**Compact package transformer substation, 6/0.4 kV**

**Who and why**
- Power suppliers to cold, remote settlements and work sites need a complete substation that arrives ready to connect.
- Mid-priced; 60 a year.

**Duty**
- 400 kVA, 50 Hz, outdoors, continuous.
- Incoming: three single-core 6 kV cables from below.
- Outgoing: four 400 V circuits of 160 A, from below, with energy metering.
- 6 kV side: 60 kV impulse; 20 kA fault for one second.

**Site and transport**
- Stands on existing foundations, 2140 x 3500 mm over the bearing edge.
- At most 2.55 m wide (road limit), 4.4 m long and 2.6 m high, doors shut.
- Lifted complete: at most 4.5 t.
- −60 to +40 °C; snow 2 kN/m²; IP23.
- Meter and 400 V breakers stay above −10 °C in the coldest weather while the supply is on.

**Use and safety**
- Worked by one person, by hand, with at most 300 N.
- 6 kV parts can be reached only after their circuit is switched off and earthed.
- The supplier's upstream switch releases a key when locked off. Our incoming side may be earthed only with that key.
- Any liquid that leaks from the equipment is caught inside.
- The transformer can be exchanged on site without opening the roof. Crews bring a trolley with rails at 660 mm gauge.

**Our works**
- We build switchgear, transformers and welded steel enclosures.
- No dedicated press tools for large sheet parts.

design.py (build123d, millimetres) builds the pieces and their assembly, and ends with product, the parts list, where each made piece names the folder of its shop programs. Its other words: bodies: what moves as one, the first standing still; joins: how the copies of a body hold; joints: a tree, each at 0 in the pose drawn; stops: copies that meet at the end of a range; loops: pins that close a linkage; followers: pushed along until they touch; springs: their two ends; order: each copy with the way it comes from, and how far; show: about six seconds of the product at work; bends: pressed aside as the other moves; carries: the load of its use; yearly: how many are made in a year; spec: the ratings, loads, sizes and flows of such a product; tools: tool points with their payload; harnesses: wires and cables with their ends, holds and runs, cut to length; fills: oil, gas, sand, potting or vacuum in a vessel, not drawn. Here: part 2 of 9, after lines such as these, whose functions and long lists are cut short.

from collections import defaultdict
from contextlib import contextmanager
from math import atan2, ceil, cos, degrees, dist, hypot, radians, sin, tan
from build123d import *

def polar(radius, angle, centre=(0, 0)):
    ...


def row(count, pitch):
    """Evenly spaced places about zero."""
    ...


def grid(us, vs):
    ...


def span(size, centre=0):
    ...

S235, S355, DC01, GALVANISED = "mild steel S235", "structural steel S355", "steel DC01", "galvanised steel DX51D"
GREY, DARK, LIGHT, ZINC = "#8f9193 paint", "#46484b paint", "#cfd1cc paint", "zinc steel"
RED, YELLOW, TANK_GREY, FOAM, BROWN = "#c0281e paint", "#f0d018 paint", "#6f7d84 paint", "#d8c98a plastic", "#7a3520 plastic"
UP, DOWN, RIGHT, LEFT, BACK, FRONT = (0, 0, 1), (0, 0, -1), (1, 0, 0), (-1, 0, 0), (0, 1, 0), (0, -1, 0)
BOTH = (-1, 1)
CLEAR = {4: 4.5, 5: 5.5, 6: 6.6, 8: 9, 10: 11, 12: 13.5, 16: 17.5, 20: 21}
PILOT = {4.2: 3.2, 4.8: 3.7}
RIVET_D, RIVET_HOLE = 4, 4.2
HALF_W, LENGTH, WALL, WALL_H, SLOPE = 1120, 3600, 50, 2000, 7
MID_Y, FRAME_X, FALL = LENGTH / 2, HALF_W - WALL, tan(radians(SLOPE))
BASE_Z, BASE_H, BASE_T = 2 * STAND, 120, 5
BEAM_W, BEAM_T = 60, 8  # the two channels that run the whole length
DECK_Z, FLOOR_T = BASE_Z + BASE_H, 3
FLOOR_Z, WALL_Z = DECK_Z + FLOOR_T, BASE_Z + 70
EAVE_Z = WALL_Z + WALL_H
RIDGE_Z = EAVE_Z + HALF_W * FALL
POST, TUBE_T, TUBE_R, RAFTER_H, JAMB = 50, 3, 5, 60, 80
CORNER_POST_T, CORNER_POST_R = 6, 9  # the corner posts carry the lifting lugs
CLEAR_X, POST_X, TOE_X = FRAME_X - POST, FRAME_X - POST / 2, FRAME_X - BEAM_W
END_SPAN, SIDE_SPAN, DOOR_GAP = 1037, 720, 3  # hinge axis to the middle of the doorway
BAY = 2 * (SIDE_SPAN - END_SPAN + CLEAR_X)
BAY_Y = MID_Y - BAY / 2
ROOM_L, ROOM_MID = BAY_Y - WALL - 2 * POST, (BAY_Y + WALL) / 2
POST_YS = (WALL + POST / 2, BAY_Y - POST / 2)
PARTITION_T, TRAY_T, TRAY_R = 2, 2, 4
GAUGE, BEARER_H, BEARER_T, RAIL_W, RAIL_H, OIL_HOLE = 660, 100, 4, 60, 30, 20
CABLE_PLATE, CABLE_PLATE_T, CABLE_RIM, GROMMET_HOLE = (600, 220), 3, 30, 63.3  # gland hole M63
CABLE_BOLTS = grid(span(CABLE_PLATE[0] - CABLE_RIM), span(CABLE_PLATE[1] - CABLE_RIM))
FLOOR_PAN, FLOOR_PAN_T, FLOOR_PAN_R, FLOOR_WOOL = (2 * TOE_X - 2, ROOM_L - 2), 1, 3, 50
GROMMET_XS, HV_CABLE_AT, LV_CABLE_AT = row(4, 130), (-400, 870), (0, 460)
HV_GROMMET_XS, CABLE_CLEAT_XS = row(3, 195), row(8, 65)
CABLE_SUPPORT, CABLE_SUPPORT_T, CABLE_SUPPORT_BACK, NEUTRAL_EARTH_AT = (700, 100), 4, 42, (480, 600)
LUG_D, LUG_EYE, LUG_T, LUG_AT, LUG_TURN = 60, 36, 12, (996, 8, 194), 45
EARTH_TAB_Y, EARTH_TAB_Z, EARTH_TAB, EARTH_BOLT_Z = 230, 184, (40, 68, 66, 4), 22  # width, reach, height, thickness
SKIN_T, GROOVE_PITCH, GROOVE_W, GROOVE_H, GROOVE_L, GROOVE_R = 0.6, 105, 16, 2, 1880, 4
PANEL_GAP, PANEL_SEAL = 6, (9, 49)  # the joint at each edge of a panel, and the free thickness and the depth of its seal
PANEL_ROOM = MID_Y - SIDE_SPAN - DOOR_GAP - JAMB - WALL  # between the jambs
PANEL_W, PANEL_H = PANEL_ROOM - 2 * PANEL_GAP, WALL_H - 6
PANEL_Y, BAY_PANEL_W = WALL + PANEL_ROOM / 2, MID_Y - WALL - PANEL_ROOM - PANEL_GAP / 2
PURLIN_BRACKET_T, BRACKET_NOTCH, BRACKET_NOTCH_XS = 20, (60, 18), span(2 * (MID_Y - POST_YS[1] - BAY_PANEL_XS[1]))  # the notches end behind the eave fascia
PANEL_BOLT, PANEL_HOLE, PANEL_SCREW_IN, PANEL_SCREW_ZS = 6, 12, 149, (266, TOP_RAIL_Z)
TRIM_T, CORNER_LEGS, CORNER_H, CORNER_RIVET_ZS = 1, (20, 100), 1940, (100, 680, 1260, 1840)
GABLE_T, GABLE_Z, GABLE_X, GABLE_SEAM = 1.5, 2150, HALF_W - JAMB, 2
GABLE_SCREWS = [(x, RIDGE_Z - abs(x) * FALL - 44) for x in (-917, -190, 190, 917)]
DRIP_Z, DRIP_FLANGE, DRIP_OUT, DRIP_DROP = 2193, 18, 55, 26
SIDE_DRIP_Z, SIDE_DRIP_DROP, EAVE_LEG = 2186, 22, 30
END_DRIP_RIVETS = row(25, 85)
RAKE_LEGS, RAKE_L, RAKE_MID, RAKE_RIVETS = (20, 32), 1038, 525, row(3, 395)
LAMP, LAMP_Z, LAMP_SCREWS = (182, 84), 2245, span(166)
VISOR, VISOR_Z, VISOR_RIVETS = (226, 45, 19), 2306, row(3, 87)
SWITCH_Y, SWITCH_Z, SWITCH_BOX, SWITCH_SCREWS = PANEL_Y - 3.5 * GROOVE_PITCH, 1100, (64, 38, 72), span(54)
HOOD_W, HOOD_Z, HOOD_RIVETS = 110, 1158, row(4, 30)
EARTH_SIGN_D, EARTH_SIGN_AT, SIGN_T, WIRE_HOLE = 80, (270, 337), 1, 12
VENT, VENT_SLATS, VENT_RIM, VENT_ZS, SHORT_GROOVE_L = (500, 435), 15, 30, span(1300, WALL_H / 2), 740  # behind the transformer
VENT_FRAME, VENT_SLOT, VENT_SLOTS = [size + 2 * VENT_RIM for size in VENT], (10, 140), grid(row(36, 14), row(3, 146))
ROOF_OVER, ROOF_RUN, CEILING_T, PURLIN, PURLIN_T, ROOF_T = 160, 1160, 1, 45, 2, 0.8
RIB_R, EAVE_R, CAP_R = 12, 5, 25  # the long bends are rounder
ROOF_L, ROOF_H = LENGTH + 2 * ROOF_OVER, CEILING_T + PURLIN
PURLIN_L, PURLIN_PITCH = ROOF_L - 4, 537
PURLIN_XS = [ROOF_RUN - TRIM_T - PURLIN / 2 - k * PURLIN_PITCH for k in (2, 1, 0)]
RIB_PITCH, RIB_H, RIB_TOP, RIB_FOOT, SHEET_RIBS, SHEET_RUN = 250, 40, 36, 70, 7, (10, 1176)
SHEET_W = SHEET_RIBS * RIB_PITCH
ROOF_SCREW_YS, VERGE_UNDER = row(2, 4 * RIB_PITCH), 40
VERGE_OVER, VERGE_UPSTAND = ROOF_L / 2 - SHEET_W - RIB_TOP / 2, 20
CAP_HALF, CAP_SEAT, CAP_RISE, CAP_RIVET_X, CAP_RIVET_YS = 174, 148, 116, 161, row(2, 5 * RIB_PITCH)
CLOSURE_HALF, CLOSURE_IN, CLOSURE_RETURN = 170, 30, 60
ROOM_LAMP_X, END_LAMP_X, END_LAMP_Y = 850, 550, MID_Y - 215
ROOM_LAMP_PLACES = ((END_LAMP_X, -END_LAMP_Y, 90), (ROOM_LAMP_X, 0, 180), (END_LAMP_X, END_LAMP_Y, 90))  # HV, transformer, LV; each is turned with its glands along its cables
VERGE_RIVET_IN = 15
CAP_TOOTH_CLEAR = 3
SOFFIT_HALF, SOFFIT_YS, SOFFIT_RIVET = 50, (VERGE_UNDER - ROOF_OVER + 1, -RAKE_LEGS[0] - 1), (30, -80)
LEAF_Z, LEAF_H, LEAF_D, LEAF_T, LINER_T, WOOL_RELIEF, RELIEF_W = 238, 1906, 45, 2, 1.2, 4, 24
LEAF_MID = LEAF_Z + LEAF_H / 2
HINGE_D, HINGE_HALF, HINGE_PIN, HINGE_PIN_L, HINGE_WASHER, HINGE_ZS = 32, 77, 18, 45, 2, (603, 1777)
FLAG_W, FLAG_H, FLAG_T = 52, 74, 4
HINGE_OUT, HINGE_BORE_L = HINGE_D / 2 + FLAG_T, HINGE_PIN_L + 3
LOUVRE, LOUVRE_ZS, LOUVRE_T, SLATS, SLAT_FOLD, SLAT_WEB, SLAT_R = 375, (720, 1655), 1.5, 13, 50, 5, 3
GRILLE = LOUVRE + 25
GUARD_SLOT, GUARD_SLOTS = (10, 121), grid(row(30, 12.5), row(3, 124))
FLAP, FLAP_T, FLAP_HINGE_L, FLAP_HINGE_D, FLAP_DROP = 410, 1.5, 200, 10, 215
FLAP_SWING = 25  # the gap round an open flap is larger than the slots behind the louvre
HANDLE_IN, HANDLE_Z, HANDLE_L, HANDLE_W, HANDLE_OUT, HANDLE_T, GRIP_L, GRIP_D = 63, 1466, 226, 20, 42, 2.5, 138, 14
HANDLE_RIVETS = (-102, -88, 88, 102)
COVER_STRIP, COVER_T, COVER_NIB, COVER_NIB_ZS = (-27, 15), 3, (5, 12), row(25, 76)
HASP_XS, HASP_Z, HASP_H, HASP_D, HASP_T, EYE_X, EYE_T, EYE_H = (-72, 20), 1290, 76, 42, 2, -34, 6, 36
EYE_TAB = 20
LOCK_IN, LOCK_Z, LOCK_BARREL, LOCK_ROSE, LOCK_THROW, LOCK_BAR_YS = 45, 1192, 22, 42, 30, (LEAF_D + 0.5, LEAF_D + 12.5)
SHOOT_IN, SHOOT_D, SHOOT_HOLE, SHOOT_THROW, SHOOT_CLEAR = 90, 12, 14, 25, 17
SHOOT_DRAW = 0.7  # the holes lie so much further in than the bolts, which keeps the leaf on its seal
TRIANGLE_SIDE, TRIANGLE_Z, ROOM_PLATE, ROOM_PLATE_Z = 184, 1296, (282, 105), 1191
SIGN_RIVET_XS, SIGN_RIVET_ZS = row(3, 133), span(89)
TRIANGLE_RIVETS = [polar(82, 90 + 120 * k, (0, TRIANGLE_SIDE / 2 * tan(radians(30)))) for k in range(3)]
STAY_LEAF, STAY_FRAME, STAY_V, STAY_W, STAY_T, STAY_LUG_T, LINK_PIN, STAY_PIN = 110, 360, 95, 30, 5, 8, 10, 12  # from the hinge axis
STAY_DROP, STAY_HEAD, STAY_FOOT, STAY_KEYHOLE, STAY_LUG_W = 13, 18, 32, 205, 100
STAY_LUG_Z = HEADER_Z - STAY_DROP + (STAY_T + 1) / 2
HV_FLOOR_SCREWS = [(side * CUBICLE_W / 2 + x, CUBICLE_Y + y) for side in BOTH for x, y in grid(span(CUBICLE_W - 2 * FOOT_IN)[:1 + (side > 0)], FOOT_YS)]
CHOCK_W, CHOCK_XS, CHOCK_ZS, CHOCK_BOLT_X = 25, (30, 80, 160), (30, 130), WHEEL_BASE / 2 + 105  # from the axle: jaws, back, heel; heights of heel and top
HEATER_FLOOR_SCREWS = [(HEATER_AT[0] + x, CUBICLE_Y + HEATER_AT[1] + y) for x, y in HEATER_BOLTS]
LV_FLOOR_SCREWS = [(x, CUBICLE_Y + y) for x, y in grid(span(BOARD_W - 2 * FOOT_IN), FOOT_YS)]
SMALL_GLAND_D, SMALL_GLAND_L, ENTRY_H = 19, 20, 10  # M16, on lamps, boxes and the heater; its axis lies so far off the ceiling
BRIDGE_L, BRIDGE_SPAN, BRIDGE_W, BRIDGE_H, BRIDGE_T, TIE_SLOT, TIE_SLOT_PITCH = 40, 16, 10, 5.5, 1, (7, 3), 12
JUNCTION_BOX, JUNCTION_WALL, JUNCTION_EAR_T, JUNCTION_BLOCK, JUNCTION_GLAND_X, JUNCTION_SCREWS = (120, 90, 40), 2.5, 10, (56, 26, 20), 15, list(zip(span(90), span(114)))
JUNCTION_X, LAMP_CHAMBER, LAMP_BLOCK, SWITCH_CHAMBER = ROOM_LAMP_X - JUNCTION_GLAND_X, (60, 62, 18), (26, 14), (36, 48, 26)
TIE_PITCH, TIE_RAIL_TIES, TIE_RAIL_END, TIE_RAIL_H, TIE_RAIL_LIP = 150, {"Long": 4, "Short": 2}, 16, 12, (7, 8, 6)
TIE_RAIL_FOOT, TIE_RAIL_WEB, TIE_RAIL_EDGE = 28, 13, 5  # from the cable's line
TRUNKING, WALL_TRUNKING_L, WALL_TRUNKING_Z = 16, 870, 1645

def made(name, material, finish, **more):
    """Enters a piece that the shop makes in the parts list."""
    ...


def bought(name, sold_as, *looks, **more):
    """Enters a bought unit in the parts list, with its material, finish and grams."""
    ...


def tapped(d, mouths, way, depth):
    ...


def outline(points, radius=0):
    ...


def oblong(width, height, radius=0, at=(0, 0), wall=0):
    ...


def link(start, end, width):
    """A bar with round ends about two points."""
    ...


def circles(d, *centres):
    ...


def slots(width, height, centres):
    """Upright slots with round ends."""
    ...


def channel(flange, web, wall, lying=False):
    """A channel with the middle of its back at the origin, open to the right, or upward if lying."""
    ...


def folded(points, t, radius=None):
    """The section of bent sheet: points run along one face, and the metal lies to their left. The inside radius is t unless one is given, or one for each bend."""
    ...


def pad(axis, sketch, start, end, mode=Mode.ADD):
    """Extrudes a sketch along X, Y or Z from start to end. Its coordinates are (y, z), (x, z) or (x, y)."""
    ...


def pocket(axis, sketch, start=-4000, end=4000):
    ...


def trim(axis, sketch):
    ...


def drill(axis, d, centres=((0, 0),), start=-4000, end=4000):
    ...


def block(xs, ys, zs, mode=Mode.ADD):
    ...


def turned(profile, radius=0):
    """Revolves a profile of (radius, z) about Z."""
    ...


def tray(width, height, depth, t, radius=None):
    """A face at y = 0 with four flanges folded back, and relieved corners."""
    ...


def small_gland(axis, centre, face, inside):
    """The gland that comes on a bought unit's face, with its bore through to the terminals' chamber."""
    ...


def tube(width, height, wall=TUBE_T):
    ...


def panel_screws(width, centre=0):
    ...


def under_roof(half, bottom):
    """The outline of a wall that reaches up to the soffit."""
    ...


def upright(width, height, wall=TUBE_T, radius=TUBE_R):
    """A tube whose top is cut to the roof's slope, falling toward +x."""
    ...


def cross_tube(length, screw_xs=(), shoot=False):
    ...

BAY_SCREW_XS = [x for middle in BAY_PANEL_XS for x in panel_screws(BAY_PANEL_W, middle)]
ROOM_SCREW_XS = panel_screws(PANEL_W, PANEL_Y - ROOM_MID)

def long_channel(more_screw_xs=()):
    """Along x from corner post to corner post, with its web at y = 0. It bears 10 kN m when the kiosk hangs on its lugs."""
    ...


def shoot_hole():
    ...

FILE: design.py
@made("Sill channel", S355, GREY)
def make_sill_channel():
    with BuildPart() as beam:
        long_channel()
        shoot_hole()
    return beam.part


@made("Bay channel", S355, GREY)
def make_bay_channel():
    with BuildPart() as beam:
        long_channel(BAY_SCREW_XS)
    return beam.part


@made("Post", S235, GREY)
def make_post():
    """A lifting lug bends its wall with 390 N m, a quarter of what this bears."""
    with BuildPart() as post:
        upright(POST, RIDGE_Z - POST_X * FALL - BASE_Z, CORNER_POST_T, CORNER_POST_R)
    return post.part


@made("Inner post", S235, GREY)
def make_inner_post():
    with BuildPart() as post:
        upright(POST, RIDGE_Z - POST_X * FALL - DECK_Z)
    return post.part


@made("End header", S235, GREY)
def make_end_header():
    return cross_tube(2 * CLEAR_X, shoot=True)


@made("Side header", S235, GREY)
def make_side_header():
    return cross_tube(BAY, shoot=True)


@made("Top rail", S235, GREY)
def make_top_rail():
    return cross_tube(ROOM_L, ROOM_SCREW_XS)


@made("Bay top rail", S235, GREY)
def make_bay_top_rail():
    return cross_tube(BAY, BAY_SCREW_XS)


@made("Purlin bracket", S235, GREY)
def make_purlin_bracket():
    """A flat bar from an inner post's face out under the eave purlin, which would else span 3.5 m and sag onto the wall panels."""
    drop, depth = WALL * FALL, PURLIN_BRACKET_T / cos(radians(SLOPE))
    with BuildPart() as bracket:
        pad("Y", outline([(0, -depth), (WALL, -drop - depth), (WALL, -drop), (0, 0)]), *span(POST))
    return bracket.part


def on_slope(x, z):
    """A point of the gable as (down the slope, above the soffit)."""
    return polar(hypot(x, z - RIDGE_Z), degrees(atan2(z - RIDGE_Z, x)) + SLOPE)


def plumb_cut(start, end):
    """Keeps what lies between two plumb lines, so far down the slope from the ridge."""
    trim("Y", outline([(start + 100 * FALL, -100), (end + 100 * FALL, -100), (end - 100 * FALL, 100), (start - 100 * FALL, 100)]))


@made("Rafter", S235, GREY)
def make_rafter():
    with BuildPart() as rafter:
        pad("X", oblong(POST, RAFTER_H, TUBE_R, (0, -RAFTER_H / 2), TUBE_T), 0, HALF_W)
        plumb_cut(0, CLEAR_X / cos(radians(SLOPE)))
        drill("Y", PANEL_BOLT, [on_slope(x, z) for x, z in GABLE_SCREWS if x > 0])
    return rafter.part


@made("Corner jamb", S235, GREY)
def make_corner_jamb():
    with BuildPart() as jamb:
        upright(JAMB, WALL_H + JAMB / 2 * FALL)
        drill("X", RIVET_HOLE, grid([0], CORNER_RIVET_ZS), start=0)
    return jamb.part


@made("Side jamb", S235, GREY)
def make_side_jamb():
    with BuildPart() as jamb:
        pad("Z", tube(JAMB, WALL), 0, WALL_H)
    return jamb.part


@made("Lintel", S235, GREY)
def make_lintel():
    with BuildPart() as lintel:
        pad("X", tube(WALL, JAMB), *span(2 * (SIDE_SPAN + DOOR_GAP)))
    return lintel.part


@made("Oil tray", S235, GREY)
def make_oil_tray():
    """It holds all of the transformer's oil. The long channels close its ends, and its sides reach into them."""
    with BuildPart() as pan:
        pad("X", folded([(-BAY / 2, BASE_H), (-BAY / 2, 0), (BAY / 2, 0), (BAY / 2, BASE_H)], TRAY_T, TRAY_R), *span(2 * (FRAME_X - BEAM_T)))
        windows((2 * BEAM_W, 2 * BEAM_T), grid(span(2 * FRAME_X), (0, BASE_H)))
    return pan.part


@made("Rail bearer", S235, GREY)
def make_rail_bearer():
    with BuildPart() as bearer:
        pad("X", tube(POST, BEARER_H, BEARER_T), *span(2 * (FRAME_X - BEAM_T)))
        drill("Z", CLEAR[16], [(CHOCK_BOLT_X, 0)], start=0)
        drill("Y", OIL_HOLE, grid([CLEAR_X - BEARER_H], span(BEARER_H - 2 * OIL_HOLE)))  # spilt oil fills the tube too
    return bearer.part


@made("Transformer rail", S235, GREY, threads=tapped(12, [(CHOCK_BOLT_X, 0, 0)], UP, BEAM_T))
def make_transformer_rail():  # its flanges guide the rollers
    with BuildPart() as rail:
        pad("X", channel(RAIL_H, RAIL_W, BEAM_T, lying=True), *span(2 * TOE_X))
        drill("Z", 12, [(CHOCK_BOLT_X, 0)])
    return rail.part


def cable_opening(at):
    return oblong(CABLE_PLATE[0] - 2 * CABLE_RIM, CABLE_PLATE[1] - 2 * CABLE_RIM, 10, at)


def floor_bolts(opening, bolts):
    return [(opening[0] + x, opening[1] + y) for x, y in CABLE_BOLTS] + bolts


def floor_plate(opening, bolts):
    with BuildPart() as plate:
        block(span(2 * FRAME_X), (WALL, BAY_Y), (0, FLOOR_T))
        for x, y in grid(span(2 * POST_X), POST_YS):
            pocket("Z", oblong(POST + 2, POST + 2, at=(x, y)))
        pocket("Z", cable_opening(opening))
        drill("Z", PANEL_BOLT, floor_bolts(opening, bolts))
        drill("Z", SHOOT_HOLE, [(-SHOOT_IN, POST_YS[0] + SHOOT_DRAW)])
    return plate.part


@made("HV floor", S235, GREY)
def make_hv_floor():
    return floor_plate(HV_CABLE_AT, HV_FLOOR_SCREWS)


@made("LV floor", S235, GREY)
def make_lv_floor():
    return floor_plate(LV_CABLE_AT, LV_FLOOR_SCREWS + HEATER_FLOOR_SCREWS)


def floor_pan(opening):
    """Holds the insulation up under the floor. Its bottom is at y = 0, and z runs toward the doors."""
    with BuildPart() as pan:
        tray(*FLOOR_PAN, FLOOR_WOOL + FLOOR_PAN_T, FLOOR_PAN_T, FLOOR_PAN_R)
        pocket("Y", cable_opening((opening[0], ROOM_MID - opening[1])))
    return pan.part


def floor_wool(opening, bolts):
    with BuildPart() as slab:
        pad("Z", oblong(*[size - 2 * (FLOOR_PAN_T + FLOOR_PAN_R) for size in FLOOR_PAN], at=(0, ROOM_MID)), 0, FLOOR_WOOL)
        pocket("Z", cable_opening(opening))
        drill("Z", 20, floor_bolts(opening, bolts))
    return slab.part


@made("HV floor pan", DC01, GREY)
def make_hv_floor_pan():
    return floor_pan(HV_CABLE_AT)


@made("LV floor pan", DC01, GREY)
def make_lv_floor_pan():
    return floor_pan(LV_CABLE_AT)


@made("HV floor wool", "ceramic fibre board", FOAM)
def make_hv_floor_wool():
    return floor_wool(HV_CABLE_AT, HV_FLOOR_SCREWS)


@made("LV floor wool", "ceramic fibre board", FOAM)
def make_lv_floor_wool():
    return floor_wool(LV_CABLE_AT, LV_FLOOR_SCREWS + HEATER_FLOOR_SCREWS)


def cable_plate(grommet_xs):
    with BuildPart() as plate:
        pad("Z", oblong(*CABLE_PLATE, 6), 0, CABLE_PLATE_T)
        drill("Z", GROMMET_HOLE, grid(grommet_xs, [0]))
        drill("Z", CLEAR[PANEL_BOLT], CABLE_BOLTS)
    return plate.part


@made("Cable plate", "aluminium 5052-H32", "aluminium")
def make_cable_plate():  # a cable for each outgoing breaker
    return cable_plate(GROMMET_XS)


@made("HV cable plate", "aluminium 5052-H32", "aluminium")
def make_hv_cable_plate():  # a single-core cable comes in under each pole
    return cable_plate(HV_GROMMET_XS)


@made("Cable support", S235, GREY)
def make_cable_support():
    """A bridge over the cable plate, with a pair of holes for each cable's cleat."""
    width, height = CABLE_SUPPORT
    with BuildPart() as bridge:
        pad("X", folded([(30, height), (0, height), (0, 0), (60, 0)], CABLE_SUPPORT_T), *span(width))
        pocket("Y", oblong(CABLE_PLATE[0] + 20, 2 * (height - 60), 10))
        drill("Y", CLEAR[8], grid(CABLE_CLEAT_XS, [height - 35]))
    return bridge.part


@bought("Cable grommet", "stepped membrane grommet M63, cold-resistant NBR", "rubber NBR", "black rubber", 45)
def make_cable_grommet():
    with BuildPart() as grommet:
        r = GROMMET_HOLE / 2
        turned([(r - 3, -3), (r + 1, -3), (r + 1, 0), (r, 0), (r, CABLE_PLATE_T), (r + 5, CABLE_PLATE_T), (r + 5, 7), (12, 32), (0, 32), (0, 30), (11, 30), (r - 3, 7)])
    return grommet.part


@made("Tie bridge", DC01, GREY)
def make_tie_bridge():
    """A cable lies along its back, and the tie passes under it."""
    half = [(BRIDGE_SPAN / 2, BRIDGE_H - BRIDGE_T), (BRIDGE_SPAN / 2, 0), (BRIDGE_L / 2, 0)]
    with BuildPart() as bridge:
        pad("Y", folded([(-x, z) for x, z in half[::-1]] + half, BRIDGE_T), *span(BRIDGE_W))
    return bridge.part


def tie_rail(kind):
    """A Z whose foot is spot welded on. The cable lies along its free flange, whose ends are turned away from it, and each tie goes round that and through a slot."""
    xs, under = row(TIE_RAIL_TIES[kind], TIE_PITCH), TIE_RAIL_H - BRIDGE_T
    end, (lip, lip_in, relief) = xs[-1] + TIE_RAIL_END, TIE_RAIL_LIP
    with BuildPart() as rail:
        pad("X", folded([(-TIE_RAIL_FOOT, 0), (-TIE_RAIL_WEB, 0), (-TIE_RAIL_WEB, under), (TIE_RAIL_EDGE, under)], BRIDGE_T), relief - end, end - relief)
        pad("Y", folded([(-end, under - lip), (-end, under), (end, under), (end, under - lip)], BRIDGE_T), -lip_in, TIE_RAIL_EDGE)
        for x in xs:
            pocket("Z", oblong(*TIE_SLOT, at=(x, -TIE_SLOT_PITCH / 2)))
    return rail.part


@made("Long tie rail", DC01, GREY)
def make_long_tie_rail():
    return tie_rail("Long")


@made("Short tie rail", DC01, GREY)
def make_short_tie_rail():
    return tie_rail("Short")


@made("Lifting lug", S235, GREY)
def make_lifting_lug():
    with BuildPart() as lug:
        root = (WALL - LUG_AT[1]) / sin(radians(LUG_TURN))
        pad("Y", link((0, 0), (2 * root, 0), LUG_D), *span(LUG_T))
        pocket("Z", outline([(root + LUG_T, -LUG_T), (3 * root, -LUG_T), (3 * root, LUG_T), (root - LUG_T, LUG_T)]))  # bevel for the weld
        drill("Y", LUG_EYE)
    return lug.part


@made("Earth tab", S235, GREY)
def make_earth_tab():
    width, reach, height, t = EARTH_TAB
    with BuildPart() as tab:
        pad("Y", folded([(0, 0), (reach, 0), (reach, height)], t), *span(width))
        drill("X", CLEAR[12], [(0, EARTH_BOLT_Z)])
    return tab.part


# ---------------------------------------------------------------- Walls, gables and trims
def wall_ribs(width, vented=False):
    """Place and length of each rib. Those in line with the louvres stop short of them."""
    xs = row(round(width / GROOVE_PITCH) - 1, GROOVE_PITCH)
    return [(x, SHORT_GROOVE_L if vented and abs(x) < VENT_FRAME[0] / 2 else GROOVE_L) for x in xs]


def grooves(ribs, y, mode):
    """The shallow ribs of a wall panel, pressed inward from the face at y."""
    for x, length in ribs:
        face = Plane.XZ.offset(-y) * oblong(GROOVE_W + 2 * GROOVE_H, length + 2 * GROOVE_H, GROOVE_R + GROOVE_H, at=(x, WALL_H / 2))
        top = Plane.XZ.offset(-y - GROOVE_H) * oblong(GROOVE_W, length, GROOVE_R, at=(x, WALL_H / 2))
        loft([face, top], ruled=True, mode=mode)


def panel_holes(width, switch):
    drill("Y", PANEL_HOLE, grid(panel_screws(width), [z - WALL_Z for z in PANEL_SCREW_ZS]))
    if width == BAY_PANEL_W:  # notched near both ends for a purlin bracket, so that one panel fits either place
        windows((BRACKET_NOTCH[0], 2 * BRACKET_NOTCH[1]), grid(BRACKET_NOTCH_XS, [PANEL_H]))
    if switch:
        drill("Y", WIRE_HOLE, [(SWITCH_Y - PANEL_Y, SWITCH_Z - WALL_Z)])


def wall_skin(width, switch=False, vented=False):
    with BuildPart() as skin:
        block(span(width), (0, SKIN_T), (0, PANEL_H))
        grooves(wall_ribs(width, vented), SKIN_T, Mode.ADD)
        grooves(wall_ribs(width, vented), 0, Mode.SUBTRACT)
        for z in VENT_ZS * vented:
            pocket("Y", oblong(*VENT, at=(0, z)))
        panel_holes(width, switch)
        if switch:
            drill("Y", PILOT[4.2], [(SWITCH_Y - PANEL_Y + x, SWITCH_Z - WALL_Z) for x in SWITCH_SCREWS])
            drill("Y", RIVET_HOLE, [(SWITCH_Y - PANEL_Y + x, HOOD_Z - WALL_Z) for x in HOOD_RIVETS])
    return skin.part


def wall_insulation(width, switch=False, vented=False):  # rigid polyurethane, grooved for the skin's ribs
    with BuildPart() as insulation:
        block(span(width), (SKIN_T, WALL - SKIN_T), (0, PANEL_H))
        for x, length in wall_ribs(width, vented):
            pocket("Y", link(*grid([x], span(length, WALL_H / 2)), GROOVE_W + 3 * GROOVE_H), end=SKIN_T + GROOVE_H)
        for z in VENT_ZS * vented:
            pocket("Y", oblong(*[size + 6 for size in VENT_FRAME], 8, (0, z)))
        panel_holes(width, switch)
    return insulation.part


def wall_liner(width, switch=False):
    with BuildPart() as liner:
        block(span(width), (WALL - SKIN_T, WALL), (0, PANEL_H))
        panel_holes(width, switch)
    return liner.part


@made("Wall skin", GALVANISED, GREY)
def make_wall_skin():
    return wall_skin(PANEL_W)


@made("Entry wall skin", GALVANISED, GREY)
def make_entry_wall_skin():
    return wall_skin(PANEL_W, switch=True)


@made("Bay wall skin", GALVANISED, GREY)
def make_bay_wall_skin():
    return wall_skin(BAY_PANEL_W, vented=True)


@made("Wall insulation", "foam", FOAM)
def make_wall_insulation():
    return wall_insulation(PANEL_W)


@made("Entry wall insulation", "foam", FOAM)
def make_entry_wall_insulation():
    return wall_insulation(PANEL_W, switch=True)


@made("Bay wall insulation", "foam", FOAM)
def make_bay_wall_insulation():
    return wall_insulation(BAY_PANEL_W, vented=True)


@made("Wall liner", GALVANISED, LIGHT)
def make_wall_liner():
    return wall_liner(PANEL_W)


@made("Entry wall liner", GALVANISED, LIGHT)
def make_entry_wall_liner():
    with BuildPart() as liner:
        add(wall_liner(PANEL_W, switch=True))
        drill("Y", RIVET_HOLE, [(SWITCH_Y - PANEL_Y, WALL_TRUNKING_Z - WALL_Z + along) for along in duct_rivets(WALL_TRUNKING_L)])
    return liner.part


@made("Bay wall liner", GALVANISED, LIGHT)
def make_bay_wall_liner():
    """Its slots keep fingers and birds out."""
    with BuildPart() as liner:
        add(wall_liner(BAY_PANEL_W))
        windows(VENT_SLOT, [(x, middle + z) for middle in VENT_ZS for x, z in VENT_SLOTS])
    return liner.part


@bought("Panel seal", "self-adhesive closed-cell EPDM foam seal 49 x 9, 2 m", "foam", "#6f7173 plastic", 100)
def make_panel_seal():
    """Squeezed by a third in the joint, it covers the edges of the foam and takes up what the welded frame strays."""
    with BuildPart() as seal:
        block(span(PANEL_SEAL[0]), span(PANEL_SEAL[1], WALL / 2), (0, PANEL_H))
    return seal.part


def windows(size, centres):
    with BuildSketch(mode=Mode.PRIVATE) as field:
        with Locations(*centres):
            Rectangle(*size)
    pocket("Y", field.sketch)


def slats(width, height, count):
    """In the sheet at y = 0, each slat is cut free on three sides and folded inward on the web at its foot."""
    pitch, setback = height / count, (SLAT_R + LOUVRE_T) * tan(radians(SLAT_FOLD / 2))
    gap = pitch - SLAT_WEB
    roots = [z + pitch / 2 - gap for z in row(count, pitch)]
    slat = folded([polar(gap - LOUVRE_T - setback, 90 - SLAT_FOLD, (0, setback)), (0, setback), (0, -LOUVRE_T)], LOUVRE_T, SLAT_R)
    windows((width, gap), [(0, z + gap / 2) for z in roots])
    drill("Y", 2, grid(span(width - 2), roots))  # bend reliefs
    with BuildSketch(mode=Mode.PRIVATE) as sections:
        with Locations(*grid([0], roots)):
            add(slat)
    pad("X", sections.sketch, *span(width - 4))


@made("Wall louvre", DC01, GREY)
def make_wall_louvre():
    """Its flanges line the opening in the foam. With those in the doors, the four carry off the transformer's losses at about 22 K of air rise."""
    with BuildPart() as louvre:
        tray(*VENT_FRAME, WALL - 2 * SKIN_T, LOUVRE_T)
        slats(*VENT, VENT_SLATS)
    return louvre.part


def flashing(length, radius=None):
    """Carries the panel's foot, and throws the water clear."""
    with BuildPart() as strip:
        pad("X", folded([(WALL, 0), (-2, 0), (-12, -10)], TRIM_T, radius), *span(length))
    return strip.part


@made("Wall flashing", DC01, GREY)
def make_wall_flashing():
    return flashing(PANEL_ROOM - WALL)


@made("Bay flashing", DC01, GREY)
def make_bay_flashing():  # runs the length of the side without doors
    return flashing(LENGTH - 4 * WALL, FLOOR_PAN_R)


@made("Corner trim", DC01, GREY)
def make_corner_trim():
    with BuildPart() as angle:
        pad("Z", folded([(0, CORNER_LEGS[1]), (0, 0), (-CORNER_LEGS[0], 0)], TRIM_T), *span(CORNER_H))
        drill("X", RIVET_HOLE, [(WALL / 2, z - CORNER_H / 2) for z in CORNER_RIVET_ZS])
    return angle.part


def rake_rivets():
    drop = RAKE_LEGS[1] / 2
    return [(side * x, RIDGE_Z + z) for side in BOTH for along in RAKE_RIVETS for x, z in [polar(drop, -90 - SLOPE, polar(RAKE_MID + along, -SLOPE))]]


def gable_plate(rivets):
    with BuildPart() as plate:
        pad("X", folded([(0, RIDGE_Z), (0, GABLE_Z), (WALL, GABLE_Z)], GABLE_T), *span(2 * GABLE_X))
        trim("Y", under_roof(GABLE_X, GABLE_Z))
        windows((GABLE_SEAM, 2 * (RIDGE_Z - VISOR_Z) - DRIP_FLANGE), [(0, RIDGE_Z)])  # the seam above the visor, filled with sealant
        drill("Y", CLEAR[PANEL_BOLT], GABLE_SCREWS)
        if rivets:
            drill("Y", RIVET_HOLE, rivets)
        drill("Y", PILOT[4.2], grid(LAMP_SCREWS, [LAMP_Z]))
        drill("Y", WIRE_HOLE, [(0, LAMP_Z)])
    return plate.part


@made("Gable plate", DC01, GREY)
def make_gable_plate():
    return gable_plate(grid(END_DRIP_RIVETS, [DRIP_Z]) + grid(VISOR_RIVETS, [VISOR_Z]) + rake_rivets())


@made("LV gable plate", DC01, GREY)
def make_lv_gable_plate():
    return gable_plate([])

@made("Gable insulation", "foam", FOAM)
def make_gable_insulation():
    with BuildPart() as slab:
        pad("Y", under_roof(GABLE_X, GABLE_Z + 2 * GABLE_T), GABLE_T, WALL)
        drill("Y", CLEAR[PANEL_BOLT], GABLE_SCREWS)
        drill("Y", WIRE_HOLE, [(0, LAMP_Z)])
    return slab.part


def drip(width, out, drop, rivets=()):
    """A flange about z = 0, and a leaf that slopes out from its foot."""
    with BuildPart() as strip:
        pad("X", folded([(-out, -DRIP_FLANGE / 2 - drop), (0, -DRIP_FLANGE / 2), (0, DRIP_FLANGE / 2)], TRIM_T), *span(width))
        if rivets:
            drill("Y", RIVET_HOLE, grid(rivets, [0]))
    return strip.part


@made("End drip strip", DC01, GREY)
def make_end_drip_strip():
    return drip(2 * (END_SPAN - DOOR_GAP), DRIP_OUT, DRIP_DROP, END_DRIP_RIVETS)


@made("LV drip strip", DC01, GREY)
def make_lv_drip_strip():  # welded on like the side's
    return drip(2 * (END_SPAN - DOOR_GAP), DRIP_OUT, DRIP_DROP)


@made("Side drip strip", DC01, GREY)
def make_side_drip_strip():
    return drip(2 * (SIDE_SPAN + 20), DRIP_OUT, SIDE_DRIP_DROP)


@made("Lamp visor", DC01, GREY)
def make_lamp_visor():
    return drip(*VISOR, VISOR_RIVETS)


@made("LV lamp visor", DC01, GREY)
def make_lv_lamp_visor():  # welded on
    return drip(*VISOR)


@made("Rain hood", DC01, GREY)
def make_rain_hood():
    return drip(HOOD_W, 55, 20, HOOD_RIVETS)


def rake_trim(rivets=()):
    with BuildPart() as strip:
        pad("X", folded([(0, -RAKE_LEGS[1]), (0, 0), (-RAKE_LEGS[0], 0)], TRIM_T), *span(RAKE_L))
        if rivets:
            drill("Y", RIVET_HOLE, grid(rivets, [-RAKE_LEGS[1] / 2]))
    return strip.part


@made("Rake trim", DC01, GREY)
def make_rake_trim():
    return rake_trim(RAKE_RIVETS)


@made("LV rake trim", DC01, GREY)
def make_lv_rake_trim():  # welded on
    return rake_trim()


@bought("Lamp", "oval LED bulkhead lamp 230 V 12 W, IP65, with 1 m of silicone cable 3 x 1.5 sealed into its back", "PC", "white plastic", 180)
def make_lamp():
    width, height = LAMP
    with BuildPart() as lamp:
        ends = [(x, 0) for x in span(width - height)]
        pad("Y", link(*ends, height), -16, 0)
        fillet(lamp.faces().sort_by(Axis.Y)[0].edges(), 3)
        pad("Y", link(*[(0.88 * x, 0) for x, _ in ends], height - 14), -46, -16)
        fillet(lamp.faces().sort_by(Axis.Y)[0].edges(), 26)
        drill("Y", CLEAR[4], grid(LAMP_SCREWS, [0]))
        drill("Y", 9, grid(LAMP_SCREWS, [0]), end=-10)
    return lamp.part


@bought("Room lamp", "oval LED bulkhead lamp 230 V 12 W, IP65, for through wiring, with two M16 glands and a 4-pole double terminal", "PC", "white plastic", 210)
def make_room_lamp():
    length, width, depth = LAMP_CHAMBER
    with BuildPart() as lamp:
        add(make_lamp())
        pocket("Y", oblong(length, width, 6) - oblong(*LAMP_BLOCK), -depth, -2)
        for side in BOTH:
            small_gland("Z", (0, -ENTRY_H), side * LAMP[1] / 2, side * width / 2)
    return lamp.part


JUNCTION_UNIT = "junction box 120 x 90 x 40, IP65, with three M16 glands and a 4-pole terminal of three clamps a pole"


def junction_box(ends, inward, gland_xs):
    """It hangs under z = 0, with glands in those ends and in the side that looks into the kiosk."""
    (length, width, height), wall = JUNCTION_BOX, JUNCTION_WALL
    with BuildPart() as box:
        pad("Z", oblong(length, width, 8), -height, 0)
        for x, y in JUNCTION_SCREWS:
            pad("Z", link((x, y / 2), (x, y), 14), -JUNCTION_EAR_T, 0)
        pocket("Z", oblong(length - 2 * wall, width - 2 * wall, 8 - wall), wall - height, -wall)
        pad("Z", oblong(*JUNCTION_BLOCK[:2]), -JUNCTION_BLOCK[2], 0)
        drill("Z", CLEAR[4], JUNCTION_SCREWS)
        for side in ends:
            small_gland("X", (0, -ENTRY_H), side * length / 2, side * (length / 2 - wall))
        for x in gland_xs:
            small_gland("Y", (x, -ENTRY_H), inward * width / 2, inward * (width / 2 - wall))
    return box.part


@bought("Switch junction box", JUNCTION_UNIT, "PC V0", "#a9aaa6 plastic", 170)
def make_switch_junction_box():
    return junction_box(BOTH, 1, [JUNCTION_GLAND_X])


@bought("Supply junction box", JUNCTION_UNIT + ", two of the glands side by side", "PC V0", "#a9aaa6 plastic", 170)
def make_supply_junction_box():
    return junction_box([-1], -1, span(2 * JUNCTION_GLAND_X))


LIGHT_SWITCH = "surface push switch 230 V 10 A, IP54"


@bought("Light switch", LIGHT_SWITCH, "ASA", "#a9aaa6 plastic", 90)
def make_light_switch():
    width, depth, height = SWITCH_BOX
    with BuildPart() as box:
        pad("Y", oblong(width, height, 6), -depth + 8, 0)
        pad("Y", oblong(width - 22, height - 16, 4), -depth, -depth + 8)  # key under its membrane
        pocket("Y", oblong(*SWITCH_CHAMBER[:2], 4), -SWITCH_CHAMBER[2], 0)  # the cable comes in from behind
        drill("Y", CLEAR[4], grid(SWITCH_SCREWS, [0]))
        drill("Y", 8.4, grid(SWITCH_SCREWS, [0]), end=-10)
    return box.part


@made("Earth sign", "aluminium 5052-H32", YELLOW)
def make_earth_sign():
    with BuildPart() as sign:
        pad("Z", circles(EARTH_SIGN_D), 0, SIGN_T)
    return sign.part


# ---------------------------------------------------------------- Roof
@made("Ceiling sheet", DC01, GREY)
def make_ceiling_sheet():
    with BuildPart() as sheet:
        block((0, ROOF_RUN - TRIM_T - EAVE_R), span(PURLIN_L), (0, CEILING_T))
        drill("Z", RIVET_HOLE, [(SOFFIT_RIVET[0], SOFFIT_RIVET[1] - MID_Y)])
        drill("Z", 2 * RIVET_D, grid(PURLIN_XS[-1:], span(ROOF_L - 2 * VERGE_RIVET_IN)))  # clear of the verge's rivets
    return sheet.part


@made("Lamp ceiling sheet", DC01, GREY)
def make_lamp_ceiling_sheet():
    with BuildPart() as sheet:
        add(make_ceiling_sheet())
        drill("Z", PILOT[4.2], [polar(along, turn, (x, y)) for x, y, turn in ROOM_LAMP_PLACES for along in LAMP_SCREWS])
        drill("Z", PILOT[4.2], [(JUNCTION_X + x, middle + y) for middle in span(2 * END_LAMP_Y) for x, y in JUNCTION_SCREWS])
    return sheet.part


@made("Purlin", S235, GREY)
def make_purlin():
    with BuildPart() as purlin:
        pad("Y", oblong(PURLIN, PURLIN, 2 * PURLIN_T, wall=PURLIN_T), *span(PURLIN_L))
        drill("Z", PILOT[4.8], [(0, middle + y) for middle in span(SHEET_W) for y in ROOF_SCREW_YS], start=0)
        drill("Z", RIVET_HOLE, grid([0], span(ROOF_L - 2 * VERGE_RIVET_IN)), end=0)
    return purlin.part


@made("Roof insulation", "foam", FOAM)
def make_roof_insulation():
    with BuildPart() as slab:
        block(span(PURLIN_PITCH - PURLIN), span(PURLIN_L), span(PURLIN))
    return slab.part


@made("Roof sheet", GALVANISED, "#b4b5b3 paint")
def make_roof_sheet():
    """Its first rib is a little smaller, and lies under the last of the next sheet."""
    lean, lap = (RIB_FOOT - RIB_TOP) / 2 / RIB_H, ROOF_T + 0.2
    path = []
    for k, y in enumerate(row(SHEET_RIBS + 1, RIB_PITCH)):
        more = -lap * (k == 0)
        foot, high = RIB_FOOT / 2 + more * hypot(1, lean), RIB_H + more
        path += [(y + side * (foot - z * lean), z) for side, z in ((-1, RIB_R * (k == 0)), (-1, high), (1, high), (1, RIB_R * (k == SHEET_RIBS)))]
    with BuildPart() as sheet:
        pad("X", folded(path, ROOF_T, RIB_R), *SHEET_RUN)
        drill("Z", CLEAR[5], grid(PURLIN_XS, ROOF_SCREW_YS))
        drill("Z", RIVET_HOLE, grid([CAP_RIVET_X], CAP_RIVET_YS))
    return sheet.part


def verge(hand):
    """The folded fascia of the gable, with its face at y = 0. Its inner edge stands up under the roof's last rib, and keeps the rain out."""
    top = ROOF_H + TRIM_T
    with BuildPart() as fascia:
        pad("X", folded([(VERGE_OVER, top + VERGE_UPSTAND), (VERGE_OVER, top), (0, top), (0, -TRIM_T), (VERGE_UNDER, -TRIM_T)], TRIM_T), -20, ROOF_RUN)
        plumb_cut(TRIM_T / 5, 2 * ROOF_RUN)
        drill("Z", RIVET_HOLE, [(PURLIN_XS[-1], VERGE_RIVET_IN)], end=TRIM_T)
        if hand < 0:
            mirror(about=Plane.XZ, mode=Mode.REPLACE)
    return fascia.part


@made("Right verge fascia", DC01, GREY)
def make_right_verge_fascia():
    return verge(1)


@made("Left verge fascia", DC01, GREY)
def make_left_verge_fascia():
    return verge(-1)


@made("Eave fascia", DC01, GREY)
def make_eave_fascia():
    with BuildPart() as fascia:
        edge = ROOF_RUN - TRIM_T
        pad("Y", folded([(edge, ROOF_H), (edge, 0), on_slope(HALF_W, EAVE_Z), on_slope(HALF_W, EAVE_Z - EAVE_LEG)], TRIM_T, EAVE_R), *span(PURLIN_L))
        for side in BOTH:
            block((0, 2 * ROOF_RUN), (side * MID_Y, side * LENGTH), (-2 * EAVE_LEG, EAVE_R + TRIM_T), Mode.SUBTRACT)
    return fascia.part


def off_slope(run, rise):
    """A point of the right slope as (x, height above the soffit's ridge)."""
    return polar(rise, 90 - SLOPE, polar(run, -SLOPE))


@made("Soffit strip", DC01, GREY)
def make_soffit_strip():
    """It covers the ceiling's seam under the overhang."""
    x, z = off_slope(SOFFIT_HALF, 0)
    with BuildPart() as strip:
        pad("Y", folded([(x, z), (0, 0), (-x, z)], TRIM_T), *SOFFIT_YS)
        with Locations(Rot(0, SLOPE, 0) * Pos(*SOFFIT_RIVET)):
            Cylinder(RIVET_HOLE / 2, 10, mode=Mode.SUBTRACT)
    return strip.part


def cap_tooth():
    """On the slope, about the middle of a trough."""
    top, edge = ROOF_H + RIB_H + ROOF_T, CAP_HALF + EAVE_R
    foot, (narrow, wide) = ROOF_H + ROOF_T + CAP_TOOTH_CLEAR, [(RIB_PITCH - rib) / 2 - CAP_TOOTH_CLEAR for rib in (RIB_FOOT, RIB_TOP + EAVE_R)]
    right = [(narrow, foot), (wide, top - 2 * EAVE_R), (wide, top + EAVE_R)]
    with BuildPart() as tooth:
        pad("Y", folded([(CAP_HALF - EAVE_R, top), (edge, top), (edge, foot)], TRIM_T, EAVE_R), *span(RIB_PITCH))
        trim("X", outline(right + [(-y, z) for y, z in right[::-1]]))
    return tooth.part


@made("Ridge cap", GALVANISED, DARK)
def make_ridge_cap():
    seat, tooth = [off_slope(run, ROOF_H + RIB_H + ROOF_T) for run in (CAP_SEAT, CAP_HALF)], cap_tooth()
    with BuildPart() as cap:
        pad("Y", folded([(-x, z) for x, z in seat[::-1]] + [(0, CAP_RISE)] + seat, TRIM_T, CAP_R), *span(ROOF_L))
        with Locations(*[Rot(0, 0, turn) * Rot(0, SLOPE, 0) * Pos(0, y, 0) for turn in (0, 180) for y in row(2 * SHEET_RIBS, RIB_PITCH)]):
            add(tooth)  # folded down, they shut the troughs against driven rain and snow
        with Locations(*[Rot(0, 0, turn) * Rot(0, SLOPE, 0) * Pos(CAP_RIVET_X, middle + y, ROOF_H + RIB_H) for turn in (0, 180) for middle in span(SHEET_W) for y in CAP_RIVET_YS]):
            Cylinder(RIVET_HOLE / 2, 10, mode=Mode.SUBTRACT)
    return cap.part


@made("Ridge closure", DC01, DARK)
def make_ridge_closure():
    foot = (ROOF_H + TRIM_T) / cos(radians(SLOPE))
    low, high = foot - CLOSURE_HALF * FALL, off_slope(CLOSURE_HALF, ROOF_H + RIB_H)[1] - 2
    with BuildPart() as closure:
        pad("Z", folded([(-CLOSURE_HALF, CLOSURE_RETURN), (-CLOSURE_HALF, 0), (CLOSURE_HALF, 0), (CLOSURE_HALF, CLOSURE_RETURN)], TRIM_T), 0, CAP_RISE)
        trim("Y", outline([(-CLOSURE_HALF, low), (0, foot), (CLOSURE_HALF, low), (CLOSURE_HALF, high), (0, high + 26), (-CLOSURE_HALF, high)]))
    return closure.part


# ---------------------------------------------------------------- Doors
TRIANGLE_HOLES = [(x, TRIANGLE_Z - LEAF_MID + z) for x, z in TRIANGLE_RIVETS]


def leaf_width(reach):
    return reach - 2 * DOOR_GAP


def louvre_openings(size, radius=0):
    for z in LOUVRE_ZS:
        pocket("Y", oblong(size, size, radius, (0, z - LEAF_MID)))


def lock_hole(reach):
    drill("Y", LOCK_BARREL + 0.5, [(LOCK_IN - reach / 2, LOCK_Z - LEAF_MID)])


def leaf_skin(reach, active):
    with BuildPart() as skin:
        tray(leaf_width(reach), LEAF_H, LEAF_D, LEAF_T)
        louvre_openings(LOUVRE)
        x = (HANDLE_IN - reach / 2) * (1 if active else -1)
        drill("Y", RIVET_HOLE, [(x, HANDLE_Z - LEAF_MID + z) for z in HANDLE_RIVETS] + TRIANGLE_HOLES)
        if active:
            lock_hole(reach)
            drill("Y", RIVET_HOLE, grid(SIGN_RIVET_XS, [ROOM_PLATE_Z - LEAF_MID + z for z in SIGN_RIVET_ZS]))
        else:
            pocket("Y", oblong(EYE_T + 0.2, EYE_TAB + 0.2, at=(EYE_X + reach / 2, HASP_Z - LEAF_MID)))
    return skin.part


def leaf_liner(reach, active):
    """Its slots behind the louvres keep fingers and birds out."""
    slot = STAY_LUG_T + 0.6
    with BuildPart() as liner:
        block(span(leaf_width(reach) - 2 * LEAF_T), (LEAF_D - LINER_T, LEAF_D), span(LEAF_H - 2 * LEAF_T))
        windows(GUARD_SLOT, [(x, middle - LEAF_MID + z) for middle in LOUVRE_ZS for x, z in GUARD_SLOTS])
        pocket("Y", oblong(STAY_LUG_W + 1, slot, at=((reach / 2 - STAY_LEAF) * (1 if active else -1), STAY_LUG_Z + STAY_LUG_T - slot / 2 - LEAF_MID)))  # it hangs on the stay's lug
        if active:
            lock_hole(reach)
    return liner.part


@made("End passive leaf", DC01, GREY)
def make_end_passive_leaf():
    return leaf_skin(END_SPAN, False)


@made("End active leaf", DC01, GREY)
def make_end_active_leaf():
    return leaf_skin(END_SPAN, True)


@made("Side passive leaf", DC01, GREY)
def make_side_passive_leaf():
    return leaf_skin(SIDE_SPAN, False)


@made("Side active leaf", DC01, GREY)
def make_side_active_leaf():
    return leaf_skin(SIDE_SPAN, True)


@made("End passive liner", DC01, GREY)
def make_end_passive_liner():
    return leaf_liner(END_SPAN, False)


@made("End active liner", DC01, GREY)
def make_end_active_liner():
    return leaf_liner(END_SPAN, True)


@made("Side passive liner", DC01, GREY)
def make_side_passive_liner():
    return leaf_liner(SIDE_SPAN, False)


@made("Side active liner", DC01, GREY)
def make_side_active_liner():
    return leaf_liner(SIDE_SPAN, True)


def leaf_wool(reach):
    with BuildPart() as slab:
        block(span(leaf_width(reach) - 4 * LEAF_T), (LEAF_T, LEAF_D - LINER_T), span(LEAF_H - 4 * LEAF_T))
        louvre_openings(GRILLE + 6, 8)
        lock_hole(reach)
        for x in span(reach - 2 * STAY_LEAF):
            pocket("Y", oblong(STAY_LUG_W + 20, 70, 8, (x, LEAF_H / 2)))  # room for the stay's lug
        for x in span(reach - 2 * HANDLE_IN):
            pocket("Y", link(*[(x, z) for z in span(HANDLE_L, HANDLE_Z - LEAF_MID)], RELIEF_W), end=LEAF_T + WOOL_RELIEF)  # room for the rivets, for either hand
        for z in SIGN_RIVET_ZS:
            pocket("Y", link(*[(x, ROOM_PLATE_Z - LEAF_MID + z) for x in SIGN_RIVET_XS[::2]], RELIEF_W), end=LEAF_T + WOOL_RELIEF)
        drill("Y", RELIEF_W, TRIANGLE_HOLES, end=LEAF_T + WOOL_RELIEF)
    return slab.part


@made("End leaf wool", "ceramic fibre board", FOAM)
def make_end_leaf_wool():
    return leaf_wool(END_SPAN)


@made("Side leaf wool", "ceramic fibre board", FOAM)
def make_side_leaf_wool():
    return leaf_wool(SIDE_SPAN)


@made("Louvre grille", DC01, GREY)
def make_louvre_grille():
    with BuildPart() as grille:
        tray(GRILLE, GRILLE, LEAF_D - LEAF_T - LINER_T, LOUVRE_T)
        slats(LOUVRE, LOUVRE, SLATS)
    return grille.part


@made("Winter flap", DC01, GREY)
def make_winter_flap():
    with BuildPart() as flap:
        pad("X", folded([(20, FLAP + 10), (0, FLAP + 10), (0, 10)], FLAP_T), *span(FLAP))  # the top edge is its grip
    return flap.part


FLAP_HINGE = f"weld-on friction hinge 200, 6 N m, with {FLAP_SWING} degree stop"


@bought("End flap hinge", FLAP_HINGE, S235, GREY, 110)
def make_end_flap_hinge():
    """Along x. The lug between its knuckles stops the wing. The side doors take it too."""
    r = FLAP_HINGE_D / 2
    with BuildPart() as base:
        for side in BOTH:
            pad("X", circles(FLAP_HINGE_D), side * FLAP_HINGE_L / 4, side * FLAP_HINGE_L / 2)
            block((side * FLAP_HINGE_L / 4, side * FLAP_HINGE_L / 2), (-r, 2 - r), (-25, 0))
        block(span(FLAP_HINGE_L), (-r, 2 - r), (-25, -r - 1))
        pad("X", circles(r), *span(FLAP_HINGE_L))
        pad("X", outline([(0, 0), polar(r, -FLAP_SWING), polar(r, 60 - FLAP_SWING)]), FLAP_HINGE_L / 4 - 6, FLAP_HINGE_L / 4)
    return base.part


@bought("End flap hinge wing", FLAP_HINGE, S235, GREY, 70)
def make_end_flap_hinge_wing():
    r, half = FLAP_HINGE_D / 2, FLAP_HINGE_L / 4
    with BuildPart() as wing:
        pad("X", circles(FLAP_HINGE_D), -half + 0.1, half - 6.1)
        pad("X", outline([(0, 0), polar(r, 60), polar(r, 120)]), half - 6.1, half - 0.1)
        block((-half + 0.1, half - 6.1), (FLAP_T - r, FLAP_T + 2 - r), (0, 30))
        drill("X", r)
    return wing.part


@made("Hinge pin", S235, GREY)
def make_hinge_pin():
    with BuildPart() as pin:
        pad("Z", circles(HINGE_D), -HINGE_HALF, 0)
        pad("Z", circles(HINGE_PIN - 0.3), 0, HINGE_PIN_L)
        chamfer([pin.edges().sort_by(Axis.Z)[k] for k in (0, -1)], 1.5)
    return pin.part


@made("Hinge socket", S235, GREY)
def make_hinge_socket():
    with BuildPart() as socket:
        pad("Z", circles(HINGE_D), 0, HINGE_HALF)
        chamfer(socket.edges().sort_by(Axis.Z)[-1], 1.5)
        drill("Z", HINGE_PIN, end=HINGE_BORE_L)
    return socket.part


@bought("Hinge washer", "bronze thrust washer 18 x 30 x 2", "phosphor bronze", "#4a4136 paint", 8)
def make_hinge_washer():
    with BuildPart() as washer:
        pad("Z", circles(HINGE_D - 2), *span(HINGE_WASHER))
        drill("Z", HINGE_PIN)
    return washer.part


@made("Hinge flag", S235, GREY)
def make_hinge_flag():
    with BuildPart() as flag:
        pad("Y", oblong(FLAG_W, FLAG_H, 3), -FLAG_T, 0)
    return flag.part


@made("Handle strap", DC01, GREY)
def make_handle_strap():
    """A bow whose sides are folded back to a grip."""
    half = [(0, -HANDLE_L / 2), (0, -GRIP_L / 2), (HANDLE_T - HANDLE_OUT, -GRIP_L / 2)]
    left, right = span(HANDLE_W + 4 * HANDLE_T)
    with BuildPart() as strap:
        pad("X", folded(half + [(y, -z) for y, z in half[::-1]], HANDLE_T), *span(HANDLE_W))
        trim("Y", oblong(HANDLE_W, HANDLE_L, 6))
        pad("Z", folded([(left, GRIP_D - HANDLE_OUT), (left, -HANDLE_OUT), (right, -HANDLE_OUT), (right, GRIP_D - HANDLE_OUT)], HANDLE_T), *span(GRIP_L - 2 * HANDLE_T))
        drill("Y", RIVET_HOLE, grid([0], HANDLE_RIVETS))
    return strap.part


@made("Cover strip", S235, GREY)
def make_cover_strip():
    with BuildPart() as strip:
        block(COVER_STRIP, (-COVER_T, 0), span(LEAF_H))
        pad("Y", slots(*COVER_NIB, grid(COVER_STRIP[1:], COVER_NIB_ZS)), -COVER_T, 0)  # a nib for each tack weld
    return strip.part


@made("Padlock hood", DC01, GREY)
def make_padlock_hood():
    left, right = HASP_XS
    with BuildPart() as hood:
        pad("Z", folded([(right, -HASP_D), (right, 0), (left, 0), (left, -HASP_D)], HASP_T), -HASP_H / 2, HASP_H / 2 - 2 * HASP_T)
        pad("X", folded([(0, 0), (0, HASP_H / 2), (-HASP_D, HASP_H / 2)], HASP_T), left + 2 * HASP_T, right - 2 * HASP_T)
        pocket("Y", oblong(30, EYE_H + 10, 6, (EYE_X, 0)))
    return hood.part


@made("Padlock eye", S235, GREY)
def make_padlock_eye():
    with BuildPart() as eye:
        block(span(EYE_T), (-40, 0), span(EYE_H))
        fillet(eye.edges().filter_by(Axis.X).group_by(Axis.Y)[0], 8)
        drill("X", 16, [(-24, 0)])
        block(span(EYE_T), (0, LEAF_T), span(EYE_TAB))  # goes through the skin, and is welded on both sides
    return eye.part


RIM_LOCK = "weld-on rack rim lock, 30 throw, with rose and two keys"


@bought("Lock case", RIM_LOCK, S235, ZINC, 700)
def make_lock_case():
    way = (LOCK_BAR_YS[0] - 0.1, LOCK_BAR_YS[1] + 0.1)
    with BuildPart() as case:
        block((-35, 95), (LEAF_D, LEAF_D + 22), span(80))
        pad("Y", circles(LOCK_BARREL), 0, LEAF_D)
        block((-35, 80), way, span(30.4), Mode.SUBTRACT)
        block((70 - LOCK_THROW, 80), way, span(44.4), Mode.SUBTRACT)
    return case.part


@bought("Lock bar", RIM_LOCK, S235, ZINC, 300)
def make_lock_bar():
    with BuildPart() as bar:
        block((-36, 80), LOCK_BAR_YS, span(30.2))
        block((70, 80), LOCK_BAR_YS, span(44))
    return bar.part


@bought("Lock rose", RIM_LOCK, "zinc", "chrome", 40)
def make_lock_rose():
    with BuildPart() as rose:
        pad("Y", circles(LOCK_ROSE), -7, 0)
        fillet(rose.edges().sort_by(Axis.Y)[0], 5)
        drill("Y", 8, end=-1)
    return rose.part


@bought("Lock keys", RIM_LOCK, S235, "chrome", 34)
def make_lock_keys():
    with BuildPart() as keys:
        pad("Y", circles(8), -20, -1)
        with Locations(Pos(0, -15, -12) * Rot(90, 0, 0)):
            Torus(12, 0.9)
        pad("Y", link((0, -26), (0, -130), 10), -16.5, -13.5)
        for z in row(6, 7):
            pocket("Y", link((-6, z - 114), (1, z - 110), 2.5))
    return keys.part


SHOOT_BOLT = "weld-on shoot bolt 12, 25 throw, with friction spring"
SHOOT_OFF = POST_YS[0] - LEAF_D


@bought("Shoot guide", SHOOT_BOLT, S235, ZINC, 300)
def make_shoot_guide():
    with BuildPart() as guide:
        block(span(24), (-SHOOT_OFF, 10), (0, 120))
        drill("Z", SHOOT_D - 0.04)  # the grip of its friction spring
        drill("Z", SHOOT_D + 0.2, start=12)
        block(span(8.4), (0, 10), (56, 64 + SHOOT_THROW), Mode.SUBTRACT)
    return guide.part


@bought("Shoot rod", SHOOT_BOLT, S235, ZINC, 150)
def make_shoot_rod():
    with BuildPart() as rod:
        pad("Z", circles(SHOOT_D), -SHOOT_CLEAR - 15, 95)
        block(span(8), (0, 32), (56, 64))
    return rod.part


@made("Warning label", "aluminium 5052-H32", YELLOW)
def make_warning_label():  # bonded on
    with BuildPart() as label:
        pad("Y", outline([(-TRIANGLE_SIDE / 2, 0), (TRIANGLE_SIDE / 2, 0), polar(TRIANGLE_SIDE, 60, (-TRIANGLE_SIDE / 2, 0))], 7), -SIGN_T, 0)
    return label.part


@made("Warning sign", "aluminium 5052-H32", YELLOW)
def make_warning_sign():
    with BuildPart() as sign:
        add(make_warning_label())
        drill("Y", RIVET_HOLE, TRIANGLE_RIVETS)
    return sign.part


@made("Room label", "aluminium 5052-H32", "white paint")
def make_room_label():  # bonded on
    with BuildPart() as label:
        pad("Y", oblong(*ROOM_PLATE, 3), -SIGN_T, 0)
    return label.part


@made("Room sign", "aluminium 5052-H32", "white paint")
def make_room_sign():
    with BuildPart() as sign:
        add(make_room_label())
        drill("Y", RIVET_HOLE, grid(SIGN_RIVET_XS, SIGN_RIVET_ZS))
    return sign.part
